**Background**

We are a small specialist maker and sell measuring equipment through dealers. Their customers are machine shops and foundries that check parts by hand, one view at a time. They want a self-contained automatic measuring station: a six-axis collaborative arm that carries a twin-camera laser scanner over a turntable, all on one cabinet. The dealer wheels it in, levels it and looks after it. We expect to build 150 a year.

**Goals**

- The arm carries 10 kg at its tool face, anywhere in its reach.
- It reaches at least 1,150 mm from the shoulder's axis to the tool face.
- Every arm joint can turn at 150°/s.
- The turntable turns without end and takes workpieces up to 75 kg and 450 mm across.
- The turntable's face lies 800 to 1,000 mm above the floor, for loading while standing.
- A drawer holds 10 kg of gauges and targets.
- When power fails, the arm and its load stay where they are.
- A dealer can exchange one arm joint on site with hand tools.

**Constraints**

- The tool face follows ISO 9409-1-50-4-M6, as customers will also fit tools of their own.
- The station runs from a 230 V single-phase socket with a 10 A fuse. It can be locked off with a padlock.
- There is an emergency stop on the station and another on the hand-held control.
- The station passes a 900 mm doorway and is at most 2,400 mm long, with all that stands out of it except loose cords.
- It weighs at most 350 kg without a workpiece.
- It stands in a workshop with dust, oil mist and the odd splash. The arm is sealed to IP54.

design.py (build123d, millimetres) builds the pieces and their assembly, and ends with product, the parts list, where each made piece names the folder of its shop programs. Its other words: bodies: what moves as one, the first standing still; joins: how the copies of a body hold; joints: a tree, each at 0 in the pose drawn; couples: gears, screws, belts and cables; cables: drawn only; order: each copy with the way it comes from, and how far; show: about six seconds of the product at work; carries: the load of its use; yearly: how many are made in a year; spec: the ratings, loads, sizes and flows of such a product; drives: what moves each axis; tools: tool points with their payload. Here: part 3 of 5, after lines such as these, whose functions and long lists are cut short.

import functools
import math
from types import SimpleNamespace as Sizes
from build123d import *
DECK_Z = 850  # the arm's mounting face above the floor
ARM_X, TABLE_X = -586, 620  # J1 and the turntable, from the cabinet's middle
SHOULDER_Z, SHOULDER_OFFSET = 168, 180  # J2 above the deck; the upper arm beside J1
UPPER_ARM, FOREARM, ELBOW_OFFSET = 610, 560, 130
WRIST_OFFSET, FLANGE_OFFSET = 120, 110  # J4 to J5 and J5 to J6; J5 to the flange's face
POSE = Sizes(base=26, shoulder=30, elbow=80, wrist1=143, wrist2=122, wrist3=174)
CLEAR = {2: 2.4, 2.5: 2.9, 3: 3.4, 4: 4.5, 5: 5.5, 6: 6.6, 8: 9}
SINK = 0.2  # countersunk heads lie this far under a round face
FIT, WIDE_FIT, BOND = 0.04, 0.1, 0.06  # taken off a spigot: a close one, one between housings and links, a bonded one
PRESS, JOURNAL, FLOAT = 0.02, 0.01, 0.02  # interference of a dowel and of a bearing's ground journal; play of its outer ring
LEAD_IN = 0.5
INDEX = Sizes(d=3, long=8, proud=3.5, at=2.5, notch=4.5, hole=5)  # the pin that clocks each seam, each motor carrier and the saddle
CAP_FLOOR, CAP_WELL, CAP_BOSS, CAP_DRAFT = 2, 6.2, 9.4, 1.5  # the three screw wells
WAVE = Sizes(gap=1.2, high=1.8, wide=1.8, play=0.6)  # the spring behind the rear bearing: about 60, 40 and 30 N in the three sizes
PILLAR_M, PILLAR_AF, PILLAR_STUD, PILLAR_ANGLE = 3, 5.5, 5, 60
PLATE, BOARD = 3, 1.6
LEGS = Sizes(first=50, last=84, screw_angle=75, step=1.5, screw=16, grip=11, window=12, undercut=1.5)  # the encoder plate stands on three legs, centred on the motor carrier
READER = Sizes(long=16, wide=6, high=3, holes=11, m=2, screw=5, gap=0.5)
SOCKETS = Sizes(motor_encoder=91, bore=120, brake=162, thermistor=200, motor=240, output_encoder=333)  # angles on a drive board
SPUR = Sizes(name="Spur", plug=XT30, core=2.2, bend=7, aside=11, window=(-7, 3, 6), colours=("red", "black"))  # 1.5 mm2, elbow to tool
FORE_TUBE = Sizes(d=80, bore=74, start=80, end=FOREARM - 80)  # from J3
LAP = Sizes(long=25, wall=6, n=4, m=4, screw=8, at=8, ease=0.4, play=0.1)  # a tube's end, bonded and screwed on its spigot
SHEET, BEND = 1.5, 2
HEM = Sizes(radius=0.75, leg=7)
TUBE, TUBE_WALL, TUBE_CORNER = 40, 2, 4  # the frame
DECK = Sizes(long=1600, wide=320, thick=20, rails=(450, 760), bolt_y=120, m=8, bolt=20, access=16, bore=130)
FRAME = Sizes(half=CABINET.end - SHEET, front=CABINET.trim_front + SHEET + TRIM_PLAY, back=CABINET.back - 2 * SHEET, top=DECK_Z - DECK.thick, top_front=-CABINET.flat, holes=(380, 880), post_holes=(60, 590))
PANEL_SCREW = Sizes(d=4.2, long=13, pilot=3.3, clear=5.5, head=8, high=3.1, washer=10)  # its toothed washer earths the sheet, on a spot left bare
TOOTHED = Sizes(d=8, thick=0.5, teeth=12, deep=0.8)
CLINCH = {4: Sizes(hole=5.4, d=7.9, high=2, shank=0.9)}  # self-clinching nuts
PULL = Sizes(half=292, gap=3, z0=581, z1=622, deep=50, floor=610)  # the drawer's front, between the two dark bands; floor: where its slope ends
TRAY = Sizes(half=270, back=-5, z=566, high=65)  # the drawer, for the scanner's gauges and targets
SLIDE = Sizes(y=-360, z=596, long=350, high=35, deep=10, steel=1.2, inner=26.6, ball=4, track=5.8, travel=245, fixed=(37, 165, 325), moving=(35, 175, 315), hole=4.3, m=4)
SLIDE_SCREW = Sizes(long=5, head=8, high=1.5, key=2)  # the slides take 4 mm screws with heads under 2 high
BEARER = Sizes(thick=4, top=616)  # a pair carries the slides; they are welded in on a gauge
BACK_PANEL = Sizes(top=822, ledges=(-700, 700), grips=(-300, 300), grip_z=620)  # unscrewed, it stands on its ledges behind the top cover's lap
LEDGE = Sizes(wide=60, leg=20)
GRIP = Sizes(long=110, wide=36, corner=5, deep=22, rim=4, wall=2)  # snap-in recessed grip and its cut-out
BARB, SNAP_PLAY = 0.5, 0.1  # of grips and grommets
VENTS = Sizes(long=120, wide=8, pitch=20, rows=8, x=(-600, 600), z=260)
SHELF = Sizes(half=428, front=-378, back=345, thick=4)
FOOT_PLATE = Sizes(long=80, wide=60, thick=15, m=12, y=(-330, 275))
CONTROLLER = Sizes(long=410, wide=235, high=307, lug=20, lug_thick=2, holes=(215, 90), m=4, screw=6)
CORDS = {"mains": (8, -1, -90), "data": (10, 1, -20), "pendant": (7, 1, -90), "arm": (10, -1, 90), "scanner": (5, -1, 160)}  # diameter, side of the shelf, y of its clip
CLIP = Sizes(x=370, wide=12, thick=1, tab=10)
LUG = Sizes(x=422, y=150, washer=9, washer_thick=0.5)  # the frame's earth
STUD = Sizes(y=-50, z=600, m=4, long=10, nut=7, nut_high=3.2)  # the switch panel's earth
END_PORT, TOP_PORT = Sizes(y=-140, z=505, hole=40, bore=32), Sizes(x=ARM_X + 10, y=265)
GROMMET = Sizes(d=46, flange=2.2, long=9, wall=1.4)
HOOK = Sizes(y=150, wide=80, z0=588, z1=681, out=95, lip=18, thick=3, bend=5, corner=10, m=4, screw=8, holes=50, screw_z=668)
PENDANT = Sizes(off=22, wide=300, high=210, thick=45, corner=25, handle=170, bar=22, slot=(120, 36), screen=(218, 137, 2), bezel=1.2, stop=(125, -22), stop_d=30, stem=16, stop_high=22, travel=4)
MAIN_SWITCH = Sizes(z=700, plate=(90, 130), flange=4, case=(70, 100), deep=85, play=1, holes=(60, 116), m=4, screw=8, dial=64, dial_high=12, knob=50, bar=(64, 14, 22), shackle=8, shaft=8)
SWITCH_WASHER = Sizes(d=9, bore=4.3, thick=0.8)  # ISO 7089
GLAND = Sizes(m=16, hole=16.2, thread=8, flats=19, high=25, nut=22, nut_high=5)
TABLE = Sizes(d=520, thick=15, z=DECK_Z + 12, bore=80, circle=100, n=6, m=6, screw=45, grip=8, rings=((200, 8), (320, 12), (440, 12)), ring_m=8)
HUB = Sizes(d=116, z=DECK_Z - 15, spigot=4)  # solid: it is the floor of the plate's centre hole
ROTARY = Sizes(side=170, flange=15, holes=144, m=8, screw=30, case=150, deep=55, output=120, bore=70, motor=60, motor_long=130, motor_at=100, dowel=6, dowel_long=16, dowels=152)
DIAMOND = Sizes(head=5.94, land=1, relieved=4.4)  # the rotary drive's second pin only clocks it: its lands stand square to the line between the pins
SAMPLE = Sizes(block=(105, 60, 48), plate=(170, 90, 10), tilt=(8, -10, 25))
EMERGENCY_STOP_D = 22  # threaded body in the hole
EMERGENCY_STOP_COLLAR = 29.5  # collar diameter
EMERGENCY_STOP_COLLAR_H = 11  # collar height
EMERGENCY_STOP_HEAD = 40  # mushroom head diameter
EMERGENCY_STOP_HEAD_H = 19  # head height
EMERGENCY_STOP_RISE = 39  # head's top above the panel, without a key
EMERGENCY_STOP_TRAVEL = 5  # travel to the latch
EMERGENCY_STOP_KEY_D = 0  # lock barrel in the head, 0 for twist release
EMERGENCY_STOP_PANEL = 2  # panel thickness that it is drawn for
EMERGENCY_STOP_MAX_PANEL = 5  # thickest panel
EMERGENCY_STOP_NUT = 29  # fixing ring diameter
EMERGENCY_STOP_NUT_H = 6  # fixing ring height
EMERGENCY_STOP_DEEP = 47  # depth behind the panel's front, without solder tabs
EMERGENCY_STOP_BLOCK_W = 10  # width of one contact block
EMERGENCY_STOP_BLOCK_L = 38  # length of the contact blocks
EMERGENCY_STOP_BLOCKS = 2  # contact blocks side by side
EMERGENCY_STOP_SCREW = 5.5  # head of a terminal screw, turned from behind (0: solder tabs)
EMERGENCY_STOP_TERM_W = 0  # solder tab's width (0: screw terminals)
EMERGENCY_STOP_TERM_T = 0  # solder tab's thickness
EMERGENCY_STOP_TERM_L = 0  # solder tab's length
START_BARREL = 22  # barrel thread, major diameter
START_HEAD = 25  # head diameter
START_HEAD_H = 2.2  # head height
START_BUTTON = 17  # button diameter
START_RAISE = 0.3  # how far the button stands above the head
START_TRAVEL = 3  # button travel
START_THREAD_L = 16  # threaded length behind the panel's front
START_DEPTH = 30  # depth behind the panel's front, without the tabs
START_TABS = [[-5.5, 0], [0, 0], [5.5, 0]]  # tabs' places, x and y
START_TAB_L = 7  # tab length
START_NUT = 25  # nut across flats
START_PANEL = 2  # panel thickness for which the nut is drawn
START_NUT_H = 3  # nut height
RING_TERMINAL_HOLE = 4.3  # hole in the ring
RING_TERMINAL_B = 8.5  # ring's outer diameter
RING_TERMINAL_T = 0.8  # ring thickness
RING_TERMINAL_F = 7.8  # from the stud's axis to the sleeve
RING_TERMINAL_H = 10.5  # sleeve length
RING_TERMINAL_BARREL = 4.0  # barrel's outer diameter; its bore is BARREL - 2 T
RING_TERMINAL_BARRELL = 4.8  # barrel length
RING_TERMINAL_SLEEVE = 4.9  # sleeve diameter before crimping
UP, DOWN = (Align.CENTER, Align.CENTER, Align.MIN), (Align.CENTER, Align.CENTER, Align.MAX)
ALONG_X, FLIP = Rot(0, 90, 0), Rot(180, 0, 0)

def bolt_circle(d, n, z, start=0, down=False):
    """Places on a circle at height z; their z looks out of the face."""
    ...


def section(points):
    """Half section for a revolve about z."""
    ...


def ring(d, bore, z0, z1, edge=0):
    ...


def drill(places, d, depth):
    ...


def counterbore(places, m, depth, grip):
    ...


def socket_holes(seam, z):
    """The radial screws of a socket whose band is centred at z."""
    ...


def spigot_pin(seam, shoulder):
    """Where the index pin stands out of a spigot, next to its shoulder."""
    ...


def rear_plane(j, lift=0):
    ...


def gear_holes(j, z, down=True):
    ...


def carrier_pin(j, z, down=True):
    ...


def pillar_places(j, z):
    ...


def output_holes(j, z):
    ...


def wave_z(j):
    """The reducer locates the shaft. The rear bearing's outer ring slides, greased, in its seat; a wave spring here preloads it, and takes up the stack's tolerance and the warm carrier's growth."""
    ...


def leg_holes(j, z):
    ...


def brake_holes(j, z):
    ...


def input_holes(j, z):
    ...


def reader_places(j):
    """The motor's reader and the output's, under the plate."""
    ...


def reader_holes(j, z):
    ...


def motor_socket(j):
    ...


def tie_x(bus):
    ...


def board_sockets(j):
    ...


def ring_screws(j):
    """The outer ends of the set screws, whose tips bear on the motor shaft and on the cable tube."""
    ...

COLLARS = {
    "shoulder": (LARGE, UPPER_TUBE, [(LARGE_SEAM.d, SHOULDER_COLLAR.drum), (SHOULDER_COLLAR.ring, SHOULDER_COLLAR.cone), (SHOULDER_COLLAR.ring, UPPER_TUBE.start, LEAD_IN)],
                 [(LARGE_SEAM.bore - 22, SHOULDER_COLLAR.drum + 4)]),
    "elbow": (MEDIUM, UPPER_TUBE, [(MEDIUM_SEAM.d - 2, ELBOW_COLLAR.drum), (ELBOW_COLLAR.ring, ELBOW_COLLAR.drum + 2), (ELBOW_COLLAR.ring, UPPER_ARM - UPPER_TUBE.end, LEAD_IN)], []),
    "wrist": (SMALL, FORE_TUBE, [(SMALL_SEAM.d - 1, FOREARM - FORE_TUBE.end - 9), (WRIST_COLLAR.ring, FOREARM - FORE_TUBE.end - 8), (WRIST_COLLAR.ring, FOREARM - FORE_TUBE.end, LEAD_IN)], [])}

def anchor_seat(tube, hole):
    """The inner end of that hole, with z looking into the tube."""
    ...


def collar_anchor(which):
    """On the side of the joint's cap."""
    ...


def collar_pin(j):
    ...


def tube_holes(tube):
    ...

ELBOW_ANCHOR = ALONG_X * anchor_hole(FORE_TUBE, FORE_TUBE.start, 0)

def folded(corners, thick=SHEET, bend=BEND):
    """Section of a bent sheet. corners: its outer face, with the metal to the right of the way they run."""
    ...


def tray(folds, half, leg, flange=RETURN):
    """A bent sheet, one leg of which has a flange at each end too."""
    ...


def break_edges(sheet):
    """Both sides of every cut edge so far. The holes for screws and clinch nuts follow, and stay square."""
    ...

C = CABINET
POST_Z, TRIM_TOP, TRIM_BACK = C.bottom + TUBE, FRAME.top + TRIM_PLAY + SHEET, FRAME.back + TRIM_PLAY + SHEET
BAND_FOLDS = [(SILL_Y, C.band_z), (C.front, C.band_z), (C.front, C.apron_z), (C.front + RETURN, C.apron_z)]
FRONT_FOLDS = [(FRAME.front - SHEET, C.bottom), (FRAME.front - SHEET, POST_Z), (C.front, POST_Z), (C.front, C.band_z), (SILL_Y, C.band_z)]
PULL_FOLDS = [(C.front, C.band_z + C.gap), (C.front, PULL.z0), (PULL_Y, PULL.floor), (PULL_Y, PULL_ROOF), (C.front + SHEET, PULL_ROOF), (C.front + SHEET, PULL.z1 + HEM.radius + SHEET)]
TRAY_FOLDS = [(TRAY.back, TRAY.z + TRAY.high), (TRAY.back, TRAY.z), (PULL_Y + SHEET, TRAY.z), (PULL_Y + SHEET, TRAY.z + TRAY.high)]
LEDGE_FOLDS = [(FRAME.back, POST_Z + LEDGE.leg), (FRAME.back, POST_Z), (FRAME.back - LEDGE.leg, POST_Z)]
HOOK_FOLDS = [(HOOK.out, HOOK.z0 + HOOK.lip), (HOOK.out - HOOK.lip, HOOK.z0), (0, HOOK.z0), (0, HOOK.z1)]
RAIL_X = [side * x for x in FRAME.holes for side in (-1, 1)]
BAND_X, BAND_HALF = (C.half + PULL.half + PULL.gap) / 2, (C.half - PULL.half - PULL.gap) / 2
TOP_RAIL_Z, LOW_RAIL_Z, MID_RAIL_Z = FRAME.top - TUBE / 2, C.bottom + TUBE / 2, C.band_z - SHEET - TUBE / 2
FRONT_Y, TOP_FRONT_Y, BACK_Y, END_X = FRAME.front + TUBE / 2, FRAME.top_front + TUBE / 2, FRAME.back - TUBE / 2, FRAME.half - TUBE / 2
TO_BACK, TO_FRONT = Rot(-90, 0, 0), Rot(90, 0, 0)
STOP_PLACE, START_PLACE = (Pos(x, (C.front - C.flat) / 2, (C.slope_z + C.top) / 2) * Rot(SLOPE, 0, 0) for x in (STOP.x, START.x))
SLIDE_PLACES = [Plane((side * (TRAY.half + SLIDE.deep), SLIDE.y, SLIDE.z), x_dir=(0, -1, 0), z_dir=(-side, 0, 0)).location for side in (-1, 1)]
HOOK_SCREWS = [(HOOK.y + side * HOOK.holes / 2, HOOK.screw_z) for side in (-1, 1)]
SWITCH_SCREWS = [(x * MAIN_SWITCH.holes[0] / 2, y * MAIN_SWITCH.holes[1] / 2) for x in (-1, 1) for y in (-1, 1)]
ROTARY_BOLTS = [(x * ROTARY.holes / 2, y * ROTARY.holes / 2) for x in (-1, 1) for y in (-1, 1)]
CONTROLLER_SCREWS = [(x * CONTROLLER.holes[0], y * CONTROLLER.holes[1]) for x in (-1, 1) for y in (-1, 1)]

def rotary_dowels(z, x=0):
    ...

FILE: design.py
def make_front_band():
    with BuildPart() as part:
        add(tray(BAND_FOLDS, BAND_HALF, 1))
        break_edges(part)
        drill([Pos(x - BAND_X, FRONT_Y, C.band_z + SHEET) for x in FRAME.holes], PANEL_SCREW.clear, SHEET)
    return part.part


def make_pull():
    """Fingers hook behind its hemmed lip."""
    y, z = PULL_FOLDS[-1]
    with BuildPart() as part:
        with BuildSketch(Plane.YZ):
            with Locations((y + HEM.radius, z)):
                Circle(HEM.radius + SHEET)
                Circle(HEM.radius, mode=Mode.SUBTRACT)
                Rectangle(HEM.leg, HEM.leg, align=(Align.CENTER, Align.MIN), mode=Mode.SUBTRACT)
            with Locations((y + 2 * HEM.radius, z)):
                Rectangle(SHEET, HEM.leg, align=Align.MIN)
            add(folded(PULL_FOLDS))
        extrude(amount=PULL.half, both=True)
        break_edges(part)
    return part.part


def make_pull_end():
    """It closes the recess, behind the lip's hem."""
    with BuildPart() as part:
        with BuildSketch():
            Polygon(*PULL_FOLDS[1:], align=None)
            add(folded(PULL_FOLDS), mode=Mode.SUBTRACT)
        extrude(amount=SHEET, dir=(0, 0, 1))
        split(bisect_by=Plane.YZ.offset(C.front + 2 * (SHEET + HEM.radius) + LEAD_IN), keep=Keep.TOP)
    return part.part


def tray_holes(z):
    """Under the slides' drawer rails; their z looks into the tray."""
    return [at * Pos(-back, 0, SLIDE.deep + z) for at in SLIDE_PLACES for back in SLIDE.moving[::2]]


def make_drawer_tray():
    with BuildPart() as part:
        add(tray(TRAY_FOLDS, TRAY.half, 1, TRAY.high))
        drill(tray_holes(SHEET), CLINCH[SLIDE.m].hole, SHEET)
    return part.part


def make_front_panel():
    with BuildPart() as part:
        add(tray(FRONT_FOLDS, C.half, 2))
        break_edges(part)
        drill([Pos(x, FRAME.front - SHEET, LOW_RAIL_Z) * TO_FRONT for x in RAIL_X], PANEL_SCREW.clear, SHEET)
        drill([Pos(x, FRONT_Y, C.band_z) for x in RAIL_X], PANEL_SCREW.clear, SHEET)
    return part.part


def make_back_panel():
    with BuildPart() as part:
        with BuildSketch():
            with Locations((0, (C.bottom + BACK_PANEL.top) / 2)):
                RectangleRounded(2 * C.half, BACK_PANEL.top - C.bottom, 2)
            with Locations(*[(x, VENTS.z + k * VENTS.pitch) for x in VENTS.x for k in range(VENTS.rows)]):
                SlotOverall(VENTS.long, VENTS.wide, mode=Mode.SUBTRACT)
            with Locations(*[(x, BACK_PANEL.grip_z) for x in BACK_PANEL.grips]):
                RectangleRounded(GRIP.long, GRIP.wide, GRIP.corner, mode=Mode.SUBTRACT)
        extrude(amount=SHEET)
        break_edges(part)
        drill([Pos(x, z, SHEET) for x in RAIL_X for z in (LOW_RAIL_Z, TOP_RAIL_Z)], PANEL_SCREW.clear, SHEET)
    return part.part


def make_panel_ledge():
    with BuildPart() as part:
        extrude(Plane.YZ * folded(LEDGE_FOLDS), LEDGE.wide / 2, both=True)
    return part.part


def make_pendant_hook():
    with BuildPart() as part:
        extrude(Plane.YZ * folded(HOOK_FOLDS, HOOK.thick, HOOK.bend), HOOK.wide / 2, both=True)
        fillet(part.edges().group_by(SortBy.LENGTH)[0], HOOK.corner)
        drill([Pos(y - HOOK.y, HOOK.thick, z) * TO_BACK for y, z in HOOK_SCREWS], CLEAR[HOOK.m], HOOK.thick)
    return part.part


def hub_outline():
    pilot, high = TABLE.bore - FIT, TABLE.z - HUB.z
    return [(0, -HUB.spigot), (pilot, -HUB.spigot, LEAD_IN), (pilot, 0), (HUB.d, 0, LEAD_IN), (HUB.d, high, LEAD_IN), (pilot, high), (pilot, high + HUB.spigot, LEAD_IN), (0, high + HUB.spigot)]


def table_holes(z):
    return bolt_circle(TABLE.circle, TABLE.n, z)


def fixture_holes(z):
    return [at for d, n in TABLE.rings for at in bolt_circle(d, n, z, 180 / n)]


def make_turntable_hub():
    with BuildPart() as part:
        revolve(section(hub_outline()), Axis.Z)
        drill(table_holes(TABLE.z - HUB.z), CLEAR[TABLE.m], TABLE.z - HUB.z)
    return part.part


def make_turntable_plate():
    with BuildPart() as part:
        revolve(section([(TABLE.bore, 0, LEAD_IN), (TABLE.d, 0, LEAD_IN), (TABLE.d, TABLE.thick, LEAD_IN), (TABLE.bore, TABLE.thick, LEAD_IN)]), Axis.Z)
        counterbore(table_holes(TABLE.thick), TABLE.m, TABLE.thick, TABLE.grip)
        drill(fixture_holes(TABLE.thick), TABLE.ring_m, TABLE.thick)
        chamfer([edge for edge in part.faces().sort_by(Axis.Z)[-1].edges() if edge.radius < TABLE.bore / 2], LEAD_IN)
    return part.part


def make_rotary_case():
    """Hollow rotary table with its servo motor; z = 0 lies under the deck."""
    r = ROTARY
    with BuildPart() as part:
        with BuildSketch():
            RectangleRounded(r.side, r.side, 10)
        extrude(amount=-r.flange)
        Cylinder(r.case / 2, r.deep, align=DOWN)
        with Locations((0, r.motor_at, -r.flange)):
            Box(r.motor + 10, r.motor + 10, r.deep - r.flange, align=DOWN)
            Box(r.motor, r.motor, r.deep - r.flange + r.motor_long, align=DOWN)
        drill([Pos()], r.output + 1, 30.5)
        drill([Pos()], r.bore, r.deep)
        drill(rotary_dowels(0), r.dowel + FLOAT, r.dowel_long / 2 + 1)
        drill([Pos(x, y) for x, y in ROTARY_BOLTS], CLEAR[r.m], r.flange)
    return part.part


def make_diamond_pin():
    """The head is at z = 0, with its lands toward y; the round shank is pressed into the deck."""
    half = ROTARY.dowel_long / 2
    with BuildPart() as part:
        revolve(section([(0, 0), (DIAMOND.head, 0, LEAD_IN), (DIAMOND.head, half), (ROTARY.dowel, half), (ROTARY.dowel, 2 * half, LEAD_IN), (0, 2 * half)]), Axis.Z)
        crest = math.sqrt(DIAMOND.head ** 2 - DIAMOND.land ** 2) / 2
        flank = Vector((DIAMOND.land - DIAMOND.relieved) / 2, crest) * 1.1
        with BuildSketch():
            with PolarLocations(DIAMOND.relieved / 2, 2):
                Polygon((0, 0), (flank.X, -flank.Y), (half, -flank.Y), (half, flank.Y), (flank.X, flank.Y), align=None)
        extrude(amount=half, mode=Mode.SUBTRACT)
    return part.part


ROTARY_FACE = HUB.z - FRAME.top
ROTARY_THREAD = TABLE.screw - TABLE.grip - (TABLE.z - HUB.z) + 2


def make_rotary_output():
    with BuildPart() as part:
        revolve(section([(ROTARY.bore, -30), (ROTARY.output, -30), (ROTARY.output, ROTARY_FACE, LEAD_IN), (TABLE.bore, ROTARY_FACE), (TABLE.bore, ROTARY_FACE - HUB.spigot - 1), (ROTARY.bore, ROTARY_FACE - HUB.spigot - 1)]), Axis.Z)
        drill(table_holes(ROTARY_FACE), TABLE.m, ROTARY_THREAD)
    return part.part


def make_controller():
    c = CONTROLLER
    with BuildPart() as part:
        Box(c.long, c.wide, c.high, align=UP)
        fillet(part.edges().filter_by(Axis.Z), 8)
        Box(c.long + 2 * c.lug, c.wide - 20, c.lug_thick, align=UP)
        drill([Pos(x, y, c.lug_thick) for x, y in CONTROLLER_SCREWS], CLEAR[c.m], c.lug_thick)
    return part.part


def clip_eye(d):
    """Where the cord lies, from the clip's screw."""
    return 0, CLIP.tab + d / 2, d / 2 + CLIP.thick


def cord_clip(d):
    with BuildPart() as part:
        with BuildSketch(Plane.YZ):
            with Locations((-CLIP.wide / 2, 0)):
                Rectangle(CLIP.wide / 2 + clip_eye(d)[1], 2 * CLIP.thick, align=Align.MIN)
            with Locations(clip_eye(d)[1:]):
                Circle(d / 2 + CLIP.thick)
                Circle(d / 2, mode=Mode.SUBTRACT)
        extrude(amount=CLIP.wide / 2, both=True)
        drill([Pos(0, 0, 2 * CLIP.thick)], CLEAR[CONTROLLER.m], 2 * CLIP.thick)
    return part.part


def make_ring_terminal_terminal():
    with BuildPart() as terminal:
        with BuildSketch():
            Circle(RING_TERMINAL_B / 2)
            with Locations((RING_TERMINAL_F / 2 - 0.1, 0)):
                Rectangle(RING_TERMINAL_F - 0.2, 0.85 * RING_TERMINAL_BARREL)  # the neck, which runs into the barrel
            Circle(RING_TERMINAL_HOLE / 2, mode=Mode.SUBTRACT)
        extrude(amount=RING_TERMINAL_T)
        with BuildSketch(Plane.YZ.offset(RING_TERMINAL_F - 0.8)):
            with Locations((0, RING_TERMINAL_BARREL / 2)):
                Circle(RING_TERMINAL_BARREL / 2)
                Circle(RING_TERMINAL_BARREL / 2 - RING_TERMINAL_T, mode=Mode.SUBTRACT)
        extrude(amount=RING_TERMINAL_BARRELL)
    return terminal.part


def make_ring_terminal_sleeve():
    with BuildPart() as sleeve:
        with BuildSketch(Plane.YZ.offset(RING_TERMINAL_F)):
            with Locations((0, RING_TERMINAL_BARREL / 2)):
                Circle(RING_TERMINAL_SLEEVE / 2)
                Circle(RING_TERMINAL_BARREL / 2 + 0.03, mode=Mode.SUBTRACT)
        extrude(amount=RING_TERMINAL_H)
        fillet(sleeve.edges().filter_by(GeomType.CIRCLE).group_by(Axis.X)[-1].sort_by(SortBy.RADIUS)[-1], 0.2)
    return sleeve.part


def make_earth_washer():
    with BuildPart() as part:
        revolve(ring(LUG.washer, RING_TERMINAL_HOLE, 0, LUG.washer_thick), Axis.Z)
    return part.part


CASTOR_HIGH = C.bottom - FOOT_PLATE.thick


def make_levelling_castor():
    """It stands on its rubber foot, with the wheel just off the floor."""
    with BuildPart() as part:
        revolve(section([(0, 0), (56, 0), (56, 10, 2), (24, 14), (24, 30), (64, 30), (64, CASTOR_HIGH - 12, 3), (50, CASTOR_HIGH - 12), (50, CASTOR_HIGH), (FOOT_PLATE.m, CASTOR_HIGH),
                         (FOOT_PLATE.m, C.bottom - 1), (0, C.bottom - 1)]), Axis.Z)
        with Locations((-44, 0, 44)):
            Box(40, 34, 36)
        with Locations((-56, 0, 28)):
            Cylinder(25, 25, rotation=(90, 0, 0))
    return part.part


def toothed_washer(d, bore):
    with BuildPart() as part:
        with BuildSketch():
            Circle(d / 2)
            Circle(bore / 2, mode=Mode.SUBTRACT)
            with PolarLocations(d / 2, TOOTHED.teeth):
                Rectangle(2 * TOOTHED.deep, TOOTHED.deep, mode=Mode.SUBTRACT)
        extrude(amount=TOOTHED.thick)
    return part.part


def make_panel_screw():
    s, seat = PANEL_SCREW, TOOTHED.thick
    with BuildPart() as part:
        revolve(section([(0, seat - s.long), (s.d, seat + 3 - s.long), (s.d, seat), (s.head, seat), (s.head, seat + s.high, 1.3), (0, seat + s.high)]), Axis.Z)
        add(toothed_washer(s.washer, s.pilot))
        with Locations((0, 0, seat + s.high)):
            Box(4, 1, 3, mode=Mode.SUBTRACT)
            Box(1, 4, 3, mode=Mode.SUBTRACT)
    return part.part


def clinch_nut(m):
    nut = CLINCH[m]
    with BuildPart() as part:
        revolve(section([(m, -nut.shank), (nut.hole, -nut.shank), (nut.hole, 0), (nut.d, 0), (nut.d, nut.high), (m, nut.high)]), Axis.Z)
    return part.part


def hexagon_nut(m, flats, high):
    with BuildPart() as part:
        with BuildSketch():
            RegularPolygon(flats / 2, 6, major_radius=False)
            Circle(m / 2, mode=Mode.SUBTRACT)
        extrude(amount=high)
    return part.part


def make_earth_stud():
    with BuildPart() as part:
        revolve(section([(0, 0), (STUD.m, 0), (STUD.m, STUD.long, LEAD_IN), (0, STUD.long)]), Axis.Z)
    return part.part


def slide_rail(high, long, web, lip, holes):
    """A channel with a ball track in each edge; it runs back from x = 0, with its web at z = web."""
    s, toward = SLIDE, math.copysign(1, lip - web)
    with BuildPart() as part:
        with BuildSketch(Plane.YZ):
            with Locations((0, (web + lip) / 2)):
                Rectangle(high, abs(lip - web))
            with Locations((0, (web + lip) / 2 + toward * s.steel)):
                Rectangle(high - 2 * s.steel, abs(lip - web), mode=Mode.SUBTRACT)
            with Locations((0, s.track)), GridLocations((s.high + s.inner) / 2 - s.steel, 0, 2, 1):
                Circle(s.ball / 2 + 0.05 * (toward < 0), mode=Mode.SUBTRACT)
        extrude(amount=-long)
        drill([Pos(-back, 0, max(web, s.steel)) for back in holes], s.hole, s.steel)
    return part.part


def make_cabinet_rail():
    s = SLIDE
    with BuildPart() as part:
        add(slide_rail(s.high, s.long, 0, s.deep - 0.8, s.fixed))
        with BuildSketch(Plane.YZ.offset(-5)):  # the rows of balls
            with Locations((0, s.track)), GridLocations((s.high + s.inner) / 2 - s.steel, 0, 2, 1):
                Circle(s.ball / 2)
        extrude(amount=-s.long / 4)
        with Locations((s.steel / 2 - s.long, 0)):  # the stop at the back
            Box(s.steel, s.high / 3, s.deep - 2, align=UP)
    return part.part


def make_drawer_rail():
    return slide_rail(SLIDE.inner, SLIDE.long - SLIDE.steel, SLIDE.deep, 3.2, SLIDE.moving)


def make_slide_screw():
    s = SLIDE_SCREW
    with BuildPart() as part:
        revolve(section([(0, -s.long), (SLIDE.m, -s.long, 0.3), (SLIDE.m, 0), (s.head, 0), (s.head, s.high, LEAD_IN), (0, s.high)]), Axis.Z)
        with BuildSketch(Plane.XY.offset(s.high)):
            RegularPolygon(s.key / 2, 6, major_radius=False)
        extrude(amount=-s.high, mode=Mode.SUBTRACT)
    return part.part


def make_panel_grip():
    g = GRIP
    with BuildPart() as part:
        with BuildSketch():
            RectangleRounded(g.long + 2 * g.rim, g.wide + 2 * g.rim, g.corner + g.rim)
        extrude(amount=g.wall)
        with BuildSketch():
            RectangleRounded(g.long - 2 * SNAP_PLAY, g.wide - 2 * SNAP_PLAY, g.corner)
        extrude(amount=-g.deep)
        with BuildSketch(Plane.YZ):  # a barb along each side
            Polygon((-g.wide / 2 - BARB, -SHEET), (SNAP_PLAY - g.wide / 2, -g.deep / 3), (g.wide / 2 - SNAP_PLAY, -g.deep / 3), (g.wide / 2 + BARB, -SHEET), align=None)
        extrude(amount=g.long / 4, both=True)
        with BuildSketch(Plane.XY.offset(g.wall)):
            RectangleRounded(g.long - 2 * g.wall, g.wide - 2 * g.wall, g.corner - g.wall)
        extrude(amount=-g.deep, mode=Mode.SUBTRACT)
    return part.part


def make_main_switch():
    s = MAIN_SWITCH
    with BuildPart() as part:
        with BuildSketch():
            RectangleRounded(*s.plate, 6)
        extrude(amount=s.flange)
        with BuildSketch():
            RectangleRounded(*s.case, 5)
        extrude(amount=-s.deep)
        revolve(ring(s.dial, 0, 0, s.dial_high, 1), Axis.Z)
        drill([Pos(0, 0, s.dial_high)], s.shaft + WIDE_FIT, s.dial_high)
        drill([Pos(x, y, s.flange) for x, y in SWITCH_SCREWS], CLEAR[s.m], s.flange)
    return part.part


def make_main_switch_handle():
    """Upright when on; a padlock goes through its bar."""
    s = MAIN_SWITCH
    (long, wide, high), top = s.bar, s.dial_high + s.flange
    with BuildPart() as part:
        revolve(section([(0, 0), (s.shaft, 0), (s.shaft, s.dial_high + WIDE_FIT), (s.knob, s.dial_high + WIDE_FIT), (s.knob, top, 1), (0, top)]), Axis.Z)
        with BuildSketch(Plane.XY.offset(top)):
            SlotOverall(long, wide, rotation=90)
        extrude(amount=high)
        fillet(part.edges().group_by(Axis.Z)[-1], 3)
        drill([Pos(wide / 2, long / 4, top + high / 2) * ALONG_X], s.shackle, wide)
    return part.part


def make_cord_gland():
    g, bore = GLAND, CORDS["mains"][0]
    with BuildPart() as part:
        revolve(section([(bore, -g.thread), (g.m, -g.thread, LEAD_IN), (g.m, 6), (g.flats - 1, 6), (g.flats - 1, g.high, 3), (bore, g.high)]), Axis.Z)
        for z, high in ((0, 4), (7, 10)):
            with Locations((0, 0, z)):
                add(hexagon_nut(bore, g.flats, high))
    return part.part

def make_start_body():
    with BuildPart() as body:
        with Locations((0, 0, START_HEAD_H / 2)):
            Cylinder(START_HEAD / 2, START_HEAD_H)
        chamfer(body.edges().sort_by(Axis.Z)[-1], 0.8)
        with Locations((0, 0, -START_THREAD_L / 2)):
            Cylinder(START_BARREL / 2, START_THREAD_L)
        with Locations((0, 0, -START_DEPTH / 2)):
            Cylinder(START_BARREL / 2 - 1, START_DEPTH)  # plastic switch block
        with Locations(*[(x, y, -START_DEPTH - START_TAB_L / 2) for x, y in START_TABS]):
            Box(0.5, 2.8, START_TAB_L)
        with Locations(*[Location((x, y, -START_DEPTH - START_TAB_L + 2), (0, 90, 0)) for x, y in START_TABS]):
            Cylinder(0.6, 1, mode=Mode.SUBTRACT)
        with Locations((0, 0, START_HEAD_H - 2.6 - START_TRAVEL)):
            Cylinder(START_BUTTON / 2 + 0.1, 9, align=(Align.CENTER, Align.CENTER, Align.MIN), mode=Mode.SUBTRACT)
    return body.part


def make_start_button():
    with BuildPart() as button:
        with Locations((0, 0, START_HEAD_H - 2.5)):
            Cylinder(START_BUTTON / 2, 2.5 + START_RAISE, align=(Align.CENTER, Align.CENTER, Align.MIN))
        fillet(button.edges().sort_by(Axis.Z)[-1], 0.25)
    return button.part


def make_start_nut():
    with BuildPart() as nut:
        with BuildSketch(Plane.XY.offset(-START_PANEL)):
            RegularPolygon(START_NUT / 2, 6, major_radius=False)
            Circle(START_BARREL / 2 + 0.04, mode=Mode.SUBTRACT)
        extrude(amount=-START_NUT_H)
    return nut.part


# The pendant's origin is the middle of its back, under the handle's bar; z runs out of its screen.
PENDANT_MIDDLE = Pos(0, -PENDANT.slot[1] - PENDANT.high / 2)
PENDANT_STOP = Pos(PENDANT.stop[0], PENDANT.stop[1] - PENDANT.slot[1], PENDANT.thick)


def make_pendant_screen():
    wide, high, thick = PENDANT.screen
    with BuildPart() as part:
        with BuildSketch(Plane.XY.offset(PENDANT.thick)), Locations(PENDANT_MIDDLE):
            RectangleRounded(wide, high, 2)
        extrude(amount=-thick)
    return part.part


def make_pendant():
    p = PENDANT
    with BuildPart() as part:
        with BuildSketch():
            with Locations(PENDANT_MIDDLE):
                RectangleRounded(p.wide, p.high, p.corner)
            with Locations((0, p.bar)):
                RectangleRounded(p.handle, p.high, p.corner, align=(Align.CENTER, Align.MAX))
            RectangleRounded(*p.slot, 12, align=(Align.CENTER, Align.MAX), mode=Mode.SUBTRACT)
        extrude(amount=p.thick)
        fillet(part.edges().filter_by(Plane.XY), 5)
        with BuildSketch(Plane.XY.offset(p.thick)), Locations(PENDANT_MIDDLE):
            RectangleRounded(p.screen[0] + 2 * p.bezel, p.screen[1] + 2 * p.bezel, 3)
        extrude(amount=-p.screen[2], mode=Mode.SUBTRACT)
        drill([PENDANT_STOP], p.stem + 2 * WIDE_FIT, 2 * p.travel)
    return part.part


def make_pendant_stop():
    p = PENDANT
    with BuildPart() as part:
        revolve(section([(0, -p.travel), (p.stem, -p.travel), (p.stem, 2 * p.travel), (p.stop_d, 2 * p.travel), (p.stop_d, p.stop_high), (0, p.stop_high)]), Axis.Z)
        fillet(part.edges().group_by(Axis.Z)[-1], 6)
    return part.part


def make_grommet():
    """A snap bush: four slits let its barbed skirt give."""
    g, barrel = GROMMET, END_PORT.hole - 2 * SNAP_PLAY
    with BuildPart() as part:
        revolve(section([(barrel - 2 * g.wall, -g.long), (barrel - 1, -g.long), (END_PORT.hole + 2 * BARB, -SHEET), (barrel, -SHEET), (barrel, 0), (g.d, 0), (g.d, g.flange, 1),
                         (END_PORT.bore, g.flange, 1), (END_PORT.bore, 0, LEAD_IN), (barrel - 2 * g.wall, 0)]), Axis.Z)
        with PolarLocations(barrel / 2, 4):
            Box(4 * g.wall, g.wall, g.long, align=DOWN, mode=Mode.SUBTRACT)
    return part.part


def make_emergency_stop_body():
    with BuildPart() as body:
        Cylinder(EMERGENCY_STOP_COLLAR / 2, EMERGENCY_STOP_COLLAR_H, align=(Align.CENTER, Align.CENTER, Align.MIN))
        fillet(body.edges().group_by(Axis.Z)[-1], 1.2)
        Cylinder(EMERGENCY_STOP_D / 2, EMERGENCY_STOP_MAX_PANEL + EMERGENCY_STOP_NUT_H + 2, rotation=(180, 0, 0), align=(Align.CENTER, Align.CENTER, Align.MIN))
        with Locations((0, 0, EMERGENCY_STOP_COLLAR_H)):
            Cylinder(0.41 * EMERGENCY_STOP_D + 0.15, 2 * EMERGENCY_STOP_TRAVEL + 2, mode=Mode.SUBTRACT)  # the head's stem slides here
    return body.part


def make_emergency_stop_head():
    with BuildPart() as head:
        with Locations((0, 0, EMERGENCY_STOP_RISE - EMERGENCY_STOP_HEAD_H / 2)):
            Cylinder(EMERGENCY_STOP_HEAD / 2, EMERGENCY_STOP_HEAD_H)
        fillet(head.edges().group_by(Axis.Z)[-1], 0.5 * EMERGENCY_STOP_HEAD_H)
        fillet(head.edges().group_by(Axis.Z)[0], 1.5)
        with Locations((0, 0, EMERGENCY_STOP_COLLAR_H - 0.8)):
            Cylinder(0.41 * EMERGENCY_STOP_D, EMERGENCY_STOP_RISE - EMERGENCY_STOP_COLLAR_H - 2, align=(Align.CENTER, Align.CENTER, Align.MIN))
        if EMERGENCY_STOP_KEY_D:
            with Locations((0, 0, EMERGENCY_STOP_RISE - 1)):
                Cylinder(EMERGENCY_STOP_KEY_D / 2, 5, align=(Align.CENTER, Align.CENTER, Align.MIN))
            with Locations((0, 0, EMERGENCY_STOP_RISE + 4)):
                Box(2, 0.55 * EMERGENCY_STOP_KEY_D, 6, mode=Mode.SUBTRACT)  # keyway
        else:
            with BuildSketch(Plane.XY.offset(EMERGENCY_STOP_RISE)):  # arrows that show the way to turn
                for a in (0, 120, 240):
                    SlotArc(CenterArc((0, 0), 0.19 * EMERGENCY_STOP_HEAD, a, 60), 0.035 * EMERGENCY_STOP_HEAD)
                    with Locations(Location((0.19 * EMERGENCY_STOP_HEAD * math.cos(math.radians(a)), 0.19 * EMERGENCY_STOP_HEAD * math.sin(math.radians(a)), 0), (0, 0, a + 30))):
                        RegularPolygon(0.07 * EMERGENCY_STOP_HEAD, 3)
            extrude(amount=-0.7, mode=Mode.SUBTRACT)
    return head.part


def make_emergency_stop_nut():
    with BuildPart() as nut:
        with Locations((0, 0, -EMERGENCY_STOP_PANEL - EMERGENCY_STOP_NUT_H / 2)):
            Cylinder(EMERGENCY_STOP_NUT / 2, EMERGENCY_STOP_NUT_H)
            with PolarLocations(EMERGENCY_STOP_NUT / 2, 12):
                Cylinder(0.05 * EMERGENCY_STOP_NUT, EMERGENCY_STOP_NUT_H, mode=Mode.SUBTRACT)
            Cylinder(EMERGENCY_STOP_D / 2, EMERGENCY_STOP_NUT_H, mode=Mode.SUBTRACT)
    return nut.part


def make_emergency_stop_contacts():
    top = -EMERGENCY_STOP_MAX_PANEL - EMERGENCY_STOP_NUT_H - 2
    with BuildPart() as contacts:
        with Locations((0, 0, top - 3)):
            Box(EMERGENCY_STOP_COLLAR, EMERGENCY_STOP_COLLAR, 6)  # coupling on the body's end
        fillet(contacts.edges().filter_by(Axis.Z), 2)
        with Locations((0, 0, (top - 6 - EMERGENCY_STOP_DEEP) / 2)):
            with GridLocations(EMERGENCY_STOP_BLOCK_W, 0, EMERGENCY_STOP_BLOCKS, 1):
                Box(EMERGENCY_STOP_BLOCK_W - 0.3, EMERGENCY_STOP_BLOCK_L, EMERGENCY_STOP_DEEP + top - 6)
        if EMERGENCY_STOP_SCREW:
            with GridLocations(EMERGENCY_STOP_BLOCK_W, EMERGENCY_STOP_BLOCK_L, EMERGENCY_STOP_BLOCKS, 2):
                with Locations((0, 0, 8 - EMERGENCY_STOP_DEEP)):
                    Box(4.5, 12, 4.5, mode=Mode.SUBTRACT)  # the wire goes in at the block's end
            with GridLocations(EMERGENCY_STOP_BLOCK_W, EMERGENCY_STOP_BLOCK_L - 10, EMERGENCY_STOP_BLOCKS, 2):
                with Locations((0, 0, -EMERGENCY_STOP_DEEP)):
                    Cylinder(EMERGENCY_STOP_SCREW / 2 + 0.5, 6, mode=Mode.SUBTRACT)
                with Locations((0, 0, 2.2 - EMERGENCY_STOP_DEEP)):
                    Cylinder(EMERGENCY_STOP_SCREW / 2, 2.4)  # terminal screw, sunk
                with Locations((0, 0, 1 - EMERGENCY_STOP_DEEP)):
                    Box(EMERGENCY_STOP_SCREW, 1, 1.6, mode=Mode.SUBTRACT)
        else:
            with Locations((0, 0, -EMERGENCY_STOP_DEEP - EMERGENCY_STOP_TERM_L / 2)):
                with GridLocations(EMERGENCY_STOP_BLOCK_W, EMERGENCY_STOP_BLOCK_L - 1.6 * EMERGENCY_STOP_TERM_W, EMERGENCY_STOP_BLOCKS, 2):
                    Box(EMERGENCY_STOP_TERM_W, EMERGENCY_STOP_TERM_T, EMERGENCY_STOP_TERM_L)
    return contacts.part


def make_sample():
    with BuildPart() as part:
        Box(*SAMPLE.block[:2], SAMPLE.block[2] + 30, align=UP)
        top = Plane(Pos(0, 0, SAMPLE.block[2] + 8) * Rot(0, 0, SAMPLE.tilt[2]) * Rot(*SAMPLE.tilt[:2], 0))
        split(bisect_by=top, keep=Keep.BOTTOM)
        with BuildSketch(top):
            Rectangle(*SAMPLE.plate[:2])
        extrude(amount=SAMPLE.plate[2])
    return part.part


# ================================================================ where everything stands, and the order in which it is fitted
BASE = Pos(ARM_X, 0, DECK_Z)
J1 = BASE * Pos(0, 0, SHOULDER_Z) * Rot(0, 0, POSE.base - 90)
J2 = J1 * Pos(SHOULDER_OFFSET, 0, 0) * ALONG_X * Rot(0, 0, 180 - POSE.shoulder)
J3 = J2 * Pos(UPPER_ARM, 0, 0) * Rot(0, 0, 180)
FORE = J3 * Pos(0, 0, -ELBOW_OFFSET) * Rot(0, 0, 180 - POSE.elbow)
J4 = FORE * Pos(FOREARM, 0, 0) * Rot(0, 180, 0)
J5 = J4 * Pos(0, 0, -WRIST_OFFSET) * Rot(0, 0, POSE.wrist1) * Rot(0, -90, 0)
J6 = J5 * Pos(0, 0, -WRIST_OFFSET) * Rot(0, 0, POSE.wrist2) * Rot(0, -90, 0)
FLANGE = J6 * Pos(0, 0, -FLANGE_OFFSET) * Rot(0, 0, POSE.wrist3) * FLIP
ANCHORS = {**{which: joint * ALONG_X * anchor_seat(COLLARS[which][1], collar_anchor(which)) for which, joint in (("shoulder", J2), ("elbow", J3), ("wrist", J4))},
           "neck": FORE * anchor_seat(FORE_TUBE, ELBOW_ANCHOR)}
TURNTABLE = Pos(TABLE_X, 0, 0)
SHELF_TOP = POST_Z + SHELF.thick
CLIP_PLACES, EARTH = {name: Pos(side * CLIP.x, y, SHELF_TOP) for name, (_, side, y) in CORDS.items()}, Pos(LUG.x, LUG.y, SHELF_TOP)
X, Y, Z = Vector(1, 0, 0), Vector(0, 1, 0), Vector(0, 0, 1)


def on_end(side, y, z):
    """A place on the outside of the left (-1) or right end, with y upward and z looking out."""
    return Plane((side * C.end, y, z), x_dir=Y * side, z_dir=X * side).location


SWITCH_PLACE, GLAND_PLACE, STUD_PLACE = on_end(-1, END_PORT.y, MAIN_SWITCH.z), on_end(-1, END_PORT.y, END_PORT.z), on_end(-1, STUD.y, STUD.z) * FLIP
PENDANT_PLACE = on_end(1, HOOK.y, HOOK.z0 + HOOK.thick) * Pos(0, 0, PENDANT.off)
LUG_STACK = TOOTHED.thick + RING_TERMINAL_T + LUG.washer_thick

PLACES, BODIES, JOINS, SCREWS = {}, {"cabinet": []}, [], {}


def point(frame, x=0, y=0, z=0):
    return [round(v, 3) for v in (frame * Pos(x, y, z)).position]


def way(frame, x=0, y=0, z=1):
    return [round(v, 6) for v in ((frame * Pos(x, y, z)).position - frame.position).normalized()]


def place(name, body, *places):
    """Enters copies of a piece and gives their names."""
    known = PLACES.setdefault(name, [])
    names = [f"{name}-{len(known) + k + 1}" for k in range(len(places))]
    known.extend(places)
    BODIES.setdefault(body, []).extend(names)
    return names


def put(copies, direction=None, travel=0):
    return {"put": copies, "from": list(direction), "travel": travel} if direction is not None else {"put": copies}


def stretch_on(copies):
    """Rubber rings, pulled open over their seats."""
    return {"put": copies, "in_place": "opened"}


def group(name, steps, direction=None, travel=0):
    return [{"group": name, "steps": steps}, put(["@" + name], direction, travel)]


def join(firsts, seconds, how):
    JOINS.extend([a, b, how] for a in firsts for b in seconds)


def each_way(name, body, places, travel):
    """Copies that go in along their own axes: one step for each direction."""
    steps = {}
    for at in places:
        steps.setdefault(tuple(round(v, 5) + 0 for v in way(at)), []).extend(place(name, body, at))
    return [put(copies, direction, travel) for direction, copies in steps.items()]


def drive_in(standard, m, long, body, frame, places, travel=0):
    """Machine screws; those of the reducers are class 12.9. Where they clamp metal they go in with medium thread locker, but for the earth screw.
    No liquid locker goes near a plastic, as it cracks PC and PC-ABS: the screws of the caps (0.5 N m on their limiters) and of the main switch (0.5 N m on washers) come with a dry nylon patch."""
    name = {"ISO4762": "Cap screw", "ISO7380": "Button screw", "ISO10642": "Countersunk screw"}[standard] + f" M{m}x{long}"
    SCREWS[name] = f"{standard} M{m}x{long}"
    return each_way(name, body, [frame * at for at in places], travel or long + 12)


def sunk(seam, body, frame, places):
    return drive_in("ISO10642", seam.m, seam.screw, body, frame, [at * Pos(0, 0, -SINK) for at in places])


def panel_screws(places):
    return each_way("Panel screw", "cabinet", places, 2 * PANEL_SCREW.long)


def clinch_in(sheet, m, body, places):
    steps = each_way(f"Clinch nut M{m}", body, places, 10)
    join([nut for step in steps for nut in step["put"]], sheet, "press")
    return steps


def index_pins(holder, body, frame, places, proud=INDEX.proud):
    """Pins pressed into holder, all from one side."""
    pins = place("Index pin", body, *[frame * at * Pos(0, 0, proud - INDEX.long) for at in places])
    join(pins, holder, "press")
    return put(pins, way(frame * places[0]), 100)


def solder_socket(c, board, body, at):
    socket = place(f"{c.name} socket", body, at)
    join(socket, board, "solder")
    return put(socket, way(at), 15)


def plug_in(c, body, at):
    return {"put": place(f"{c.name} plug", body, at), "path": [[round(v * far, 3) for v in way(at, *along)] for along, far in (((1, 0, 0), c.enter + 0.5), ((0, 0, 1), 30))]}


def push_anchor(bus, holder, body, at):
    anchor = place(f"{bus.name} anchor", body, at)
    join(anchor, holder, "press")
    return {"put": anchor, "path": [[round(v * far, 3) for v in way(at, *along)] for along, far in (((0, 0, 1), 15), ((-1, 0, 0), 30))]}


def build_joint(axis, j, frame, case, output, clock):
    """One joint as a unit, from its reducer to its drive board. clock: the output flange's turn in the housing."""
    n, g, spin, out = j.name, j.gear, axis + " rotor", frame * Rot(0, 0, clock)
    rear, front, far = way(frame), way(frame, z=-1), j.out + j.top
    shell = place(f"{n} housing", case, frame)
    gear = place(f"{n} reducer case", case, frame) + place(f"{n} reducer output", output, out) + place(f"{n} reducer input", spin, frame)
    shaft, magnets = place(f"{n} motor shaft", spin, frame), place(f"{n} rotor", spin, frame)
    inner, outer = (place(f"{n} bearing {ring_}", body, frame * Pos(0, 0, j.bearing_z)) for ring_, body in (("inner", spin), ("outer", case)))
    steady = [place(f"{n} encoder bearing {ring_}", body, frame * Pos(0, 0, j.plate_z))[0] for ring_, body in (("inner", output), ("outer", case))]
    holder, iron, copper, plate, pad = (place(f"{n} {part}", case, frame) for part in ("motor carrier", "stator", "windings", "encoder plate", "thermal pad"))
    flange, tube = place(f"{n} output flange", output, out), place(f"{n} cable tube", output, out)
    seal = place(f"{n} seam seal", case, frame * Pos(0, 0, j.seal_z))
    exit_, top = out * Pos(0, 0, j.face_z) * Rot(0, 180, 0), frame * Pos(0, 0, j.board_z + BOARD)
    grip, bush = place(f"{n} cord grip", output, exit_), place(f"{n} cable bush", output, out * Pos(0, 0, j.tube_end))
    rings = place(f"{n} motor ring", spin, frame), place(f"{n} output ring", output, frame)
    set_screws = [put(place("Set screw", body, frame * at), way(frame * at), j.d / 2) for body, at in zip((spin, output), ring_screws(j))]
    board, bus, over = place(f"{n} drive board", case, frame * Pos(0, 0, j.board_z)), j.bus.bore, top * Rot(0, 0, SOCKETS.bore)
    guide, tie = place(f"{bus.name} guide", case, over), place(f"{bus.name} tie", case, over * Pos(tie_x(bus), 0))
    # The motor bearing's outer ring floats between its balls and the wave spring. Only the encoder bearing's sets in retaining compound: tube and carrier are both aluminium, and grow alike.
    # The cable tube is bonded in a jig that centres its far end. The encoder rings stop on shoulders, and come off again (the output's with the plate) for work on brake, seal or reducer.
    for first, second, how in ((magnets, shaft, "glue"), (iron, holder, "glue"), (inner, shaft, "press"), (tube, flange, "glue"), (grip + bush, tube, "press"),
                               (seal, shell, "press"), (steady[:1], rings[1], "press"), (steady[1:], plate, "glue"), (pad, plate, "glue"), (tie, board + guide, "tie")):
        join(first, second, how)
    spring = place(f"{n} wave spring", case, frame * Pos(0, 0, wave_z(j) + (WAVE.gap - WAVE.high) / 2))
    steps = [put(gear), put(shaft, rear, 20), *drive_in("ISO4762", g.in_m, g.in_screw, spin, frame, input_holes(j, j.input_z + g.in_grip), 90), put(magnets, rear, 90), put(inner + outer, rear, 50),
             *group(axis + " stator", [put(holder), index_pins(holder, case, frame, carrier_pin(j, j.ledge_z, False), INDEX.long / 2), put(spring, front, 110), put(iron + copper, front, 90)], rear, 130),
             put(place(f"{n} brake", case, frame) + place(f"{n} brake disc", spin, frame), rear, 80),
             *drive_in("ISO4762", j.brake.m, j.brake.screw, case, frame, brake_holes(j, j.brake_z + j.brake.grip), 80), put(rings[0], rear, 60), set_screws[0],
             put(shell, rear, far), *drive_in("ISO4762", g.m, g.screw, case, frame, gear_holes(j, j.seat_z - g.thick), 50), put(seal, front, 20),
             *group(axis + " output", [put(flange), index_pins(flange, output, out, spigot_pin(j.seam, j.spigot_z)), put(tube, rear, 25), put(grip, front, 15)], front, far),
             *drive_in("ISO4762", g.m, g.out_screw, output, out, output_holes(j, j.output_z - g.out_grip)),
             *group(axis + " encoder", [put(rings[1]), put(steady, rear, 10)], rear, 60), set_screws[1],
             *group(axis + " readers", [put(plate), put(place("Encoder reader", case, *[frame * at for at in reader_places(j)]), front, 50),
                                        *drive_in("ISO4762", READER.m, READER.screw, case, frame, reader_holes(j, PLATE)), put(pad, rear, 10)], rear, 80),
             *drive_in("ISO4762", j.leg_m, LEGS.screw, case, frame, leg_holes(j, j.leg_z + LEGS.grip), 80),
             put(place(f"Pillar {j.pillars[0]}", case, *[frame * at for at in pillar_places(j, j.plate_z + PLATE)]), rear, 50), put(bush, rear, 50),
             *group(axis + " board", [put(board), *[solder_socket(c, board, case, top * at) for c, at in board_sockets(j)]], rear, 40),
             put(place(f"Pillar {j.pillars[1]}", case, *[frame * at for at in pillar_places(j, j.board_z + BOARD)]), rear, 40), plug_in(j.plug, case, top * motor_socket(j))]
    wiring = [*[plug_in(c, case, top * at) for c, at in board_sockets(j)[:2]], put(guide, rear, 30), {"put": tie, "in_place": "tied"}]
    return Sizes(axis=axis, j=j, frame=frame, top=top, exit=exit_, clock=clock, case=case, output=output, steps=steps, wiring=wiring, housing=shell, gear=gear, motor=iron + magnets)


def close_joint(unit):
    j, frame, rear = unit.j, unit.frame, way(unit.frame)
    gasket = place(f"{j.name} cap gasket", unit.case, frame * rear_plane(j).location)
    lid, limiters = place(f"{j.name} cap", unit.case, frame), place("Cap limiter", unit.case, *[frame * at for at in pillar_places(j, j.boss_z)])
    join(gasket, unit.housing, "glue")
    join(limiters, lid, "press")
    return [*unit.wiring, put(gasket, rear, 60), *group(unit.axis + " cap", [put(lid), put(limiters, way(frame, z=-1), 50)], rear, 60),
            *drive_in("ISO7380", PILLAR_M, 6, unit.case, frame, pillar_places(j, j.boss_z + CAP_FLOOR), 30)]


def close_seam(name, seam, body, frame, z):
    """The screws of a socket that begins at z on frame's axis, and the band over them."""
    return [*sunk(seam, body, frame, socket_holes(seam, z + seam.width / 2)), stretch_on(place(name, body, frame * Pos(0, 0, z)))]


def pinned_collar(which, body, frame):
    """A collar's copy, and the steps that press its index pin and its anchor in."""
    copy, (j, *_) = place(f"{which.capitalize()} collar", body, frame), COLLARS[which]
    return copy, [index_pins(copy, body, frame, collar_pin(j)), push_anchor(j.bus.branch, copy, body, ANCHORS[which])]


def anchored_elbow():
    copy = place("Elbow", "forearm", FORE)
    return copy, [push_anchor(SPUR, copy, "forearm", ANCHORS["neck"])]


def build_tube(name, tube, body, frame, *ends):
    """A tube bonded and screwed between two end pieces, each given with its own steps."""
    (near, near_steps), (far, far_steps) = ends
    pipe = place(name, body, frame)
    join(pipe, near + far, "glue")
    return [put(near), *near_steps, put(pipe, way(frame), 40), *group(body + " end", [put(far), *far_steps], way(frame), 40), *sunk(LAP, body, frame, tube_holes(tube))]


def fixed(name, *places):
    return place(name, "cabinet", *places)


def earth_lug(at):
    """On bare metal: a toothed washer, the lug and a spring washer."""
    lug = at * Pos(0, 0, TOOTHED.thick)
    return [put(copies, way(at), 20) for copies in (fixed("Toothed washer", at), fixed("Earth lug", lug) + fixed("Earth lug sleeve", lug), fixed("Earth washer", lug * Pos(0, 0, RING_TERMINAL_T)))]


def build_frame():
    def upright(x, y, z0, z1):
        return Plane((x, y, (z0 + z1) / 2), x_dir=Z, z_dir=X * math.copysign(1, x)).location

    stations, across = (-END_X, -DECK.rails[0], DECK.rails[0], END_X), Rot(0, 0, 90)
    low = fixed("Long rail", Pos(0, FRONT_Y, LOW_RAIL_Z) * TO_FRONT, Pos(0, BACK_Y, LOW_RAIL_Z) * TO_BACK)
    floor = fixed("Floor rail", *[Pos(x, (FRONT_Y + BACK_Y) / 2, LOW_RAIL_Z) * across for x in stations])
    front, back = (fixed("Frame post", *[upright(x, y, POST_Z, FRAME.top - TUBE) for x in stations]) for y in (TOP_FRONT_Y, BACK_Y))
    short = fixed("Short post", *[upright(x, FRONT_Y, POST_Z, MID_RAIL_Z - TUBE / 2) for x in stations])
    high = fixed("Long rail", Pos(0, TOP_FRONT_Y, TOP_RAIL_Z) * FLIP, Pos(0, BACK_Y, TOP_RAIL_Z) * TO_BACK, Pos(0, FRONT_Y, MID_RAIL_Z))
    cross = fixed("Cross rail", *[Pos(side * x, (TOP_FRONT_Y + BACK_Y) / 2, TOP_RAIL_Z) * across for x in (*DECK.rails, END_X) for side in (-1, 1)])
    tie = fixed("Tie rail", Pos(0, BACK_Y, MID_RAIL_Z))
    bearers = fixed("Slide bearer", *[Plane.YZ.offset(side * (TRAY.half + SLIDE.deep + BEARER.thick / 2) - BEARER.thick / 2).location for side in (-1, 1)])
    corners = [Pos(side * (END_X - 10), y, 0) * Rot(0, 0, 90 - 90 * side) for side in (-1, 1) for y in FOOT_PLATE.y]
    plates, shelf = fixed("Foot plate", *[at * Pos(0, 0, CASTOR_HIGH) for at in corners]), fixed("Shelf", Pos(0, 0, POST_Z))
    for first, second in ((floor + shelf, low), (back, low[1:] + high[1:2]), (front, high[:1]), (short, low[:1] + high[2:]), (cross, high[:2]), (plates[:2], floor[:1]), (plates[2:], floor[3:]),
                          (tie, back[1:3]), (bearers, high[2:] + tie), *(([a], [b]) for a, b in zip(front, floor))):
        join(first, second, "weld")  # MAG fillets
    return [put(low[:1]), put(floor, Y, 50), put(low[1:], Y, 50), put(plates, -Z, 30), put(shelf, Z, 30), put(front + back + short, Z, 30), put(high, Z, 30), put(tie, Y, 50), put(bearers, Z, 50),
            put(cross, Z, 50), put(fixed("Levelling castor", *corners), -Z, 20)]


def build_drawer():
    rails = [*each_way("Cabinet rail", "cabinet", SLIDE_PLACES, 20),
             *each_way("Slide screw", "cabinet", [at * Pos(-back, 0, SLIDE.steel) for at in SLIDE_PLACES for back in SLIDE.fixed[::2]], 20)]
    box, pull = place("Drawer tray", "drawer", Pos()), place("Pull", "drawer", Pos())
    ends = place("Pull end", "drawer", *[Plane.YZ.offset(x).location for x in (-PULL.half, PULL.half - SHEET)])
    join(pull, box, "weld")  # spot welds
    join(ends, pull, "weld")  # TIG
    return rails, group("drawer", [put(box), put(pull, -Y, 20), put(ends[:1], -X, 10), put(ends[1:], X, 10), *clinch_in(box, SLIDE.m, "drawer", tray_holes(SHEET)),
                                   *[put(place("Drawer rail", "drawer", at), way(at, z=-1), 20) for at in SLIDE_PLACES],
                                   *each_way("Slide screw", "drawer", [at * FLIP for at in tray_holes(-SLIDE.steel)], 20)], -Y, SLIDE.long + 60)


def build_skin():
    """Front, bands, back and top; every screw is driven from outside."""
    panel, ledges = fixed("Back panel", Pos(0, FRAME.back + SHEET, 0) * TO_FRONT), fixed("Panel ledge", *[Pos(x, 0, 0) for x in BACK_PANEL.ledges])
    grips = fixed("Panel grip", *[Pos(x, FRAME.back + SHEET, BACK_PANEL.grip_z) * TO_BACK for x in BACK_PANEL.grips])
    cover, ends = fixed("Top cover", Pos()), fixed("Top end", *[Plane.YZ.offset(x).location for x in (-C.half, C.half - SHEET)])
    port, out, under = fixed("Grommet", Pos(TOP_PORT.x, TOP_PORT.y, C.top)), way(STOP_PLACE), way(STOP_PLACE, z=-1)
    join(ledges, panel, "weld")  # spot welds
    join(ends, cover, "weld")
    join(grips, panel, "snap")
    join(port, cover, "snap")
    return [put(fixed("Front panel", Pos()), -Y, 70), *panel_screws([Pos(x, FRAME.front - SHEET, LOW_RAIL_Z) * TO_FRONT for x in RAIL_X]),
            put(fixed("Front band", Pos(-BAND_X, 0, 0), Pos(BAND_X, 0, 0)), -Y, 70), *panel_screws([Pos(x, FRONT_Y, C.band_z + SHEET) for x in RAIL_X]),
            *group("back", [put(panel), put(ledges, -Y, 20), put(grips, Y, 30)], Y, 40), *panel_screws([Pos(x, FRAME.back + SHEET, LOW_RAIL_Z) * TO_BACK for x in RAIL_X]),
            *group("top", [put(cover), put(ends[:1], -X, 10), put(ends[1:], X, 10), put(port, Z, 15), put(fixed("Stop body", STOP_PLACE) + place("Stop head", "stop head", STOP_PLACE), out, 25),
                           put(fixed("Stop nut", STOP_PLACE * Pos(0, 0, EMERGENCY_STOP_PANEL - SHEET)), under, 25), put(fixed("Stop contacts", STOP_PLACE), under, 25),
                           put(fixed("Start body", START_PLACE) + place("Start button", "start button", START_PLACE), out, 45),
                           put(fixed("Start nut", START_PLACE * Pos(0, 0, START_PANEL - SHEET)), under, 40)], Z, 220),
            *panel_screws([Pos(x, C.back, TOP_RAIL_Z) * TO_BACK for x in RAIL_X])]


def fit_mains(panel):
    """Main switch, cord gland and earth stud in the left end."""
    s, stud = MAIN_SWITCH, fixed("Earth stud", STUD_PLACE)
    join(stud, panel, "press")
    return [put(stud, -X, 15), *clinch_in(panel, s.m, "cabinet", [SWITCH_PLACE * Pos(x, y, -SHEET) * FLIP for x, y in SWITCH_SCREWS]),
            put(fixed("Main switch", SWITCH_PLACE) + place("Main switch handle", "switch handle", SWITCH_PLACE), -X, s.deep + 10),
            put(fixed("Switch washer", *[SWITCH_PLACE * Pos(x, y, s.flange) for x, y in SWITCH_SCREWS]), -X, 10),
            *drive_in("ISO7380", s.m, s.screw, "cabinet", SWITCH_PLACE, [Pos(x, y, s.flange + SWITCH_WASHER.thick) for x, y in SWITCH_SCREWS]),
            put(fixed("Cord gland", GLAND_PLACE), -X, 20), put(fixed("Gland nut", GLAND_PLACE * Pos(0, 0, -SHEET) * FLIP), X, 20),
            *earth_lug(STUD_PLACE * Pos(0, 0, SHEET)), put(fixed("Earth nut", STUD_PLACE * Pos(0, 0, SHEET + LUG_STACK)), X, 20)]


def fit_hook(panel):
    """The pendant's hook and the cords' grommet in the right end."""
    port, screws = fixed("Grommet", on_end(1, END_PORT.y, END_PORT.z)), [on_end(1, y, z) for y, z in HOOK_SCREWS]
    join(port, panel, "snap")
    return [*clinch_in(panel, HOOK.m, "cabinet", [at * Pos(0, 0, -SHEET) * FLIP for at in screws]), put(fixed("Pendant hook", Pos(C.end, HOOK.y, 0) * Rot(0, 0, -90)), X, 10),
            *drive_in("ISO7380", HOOK.m, HOOK.screw, "cabinet", Pos(), [at * Pos(0, 0, HOOK.thick) for at in screws]), put(port, X, 15)]
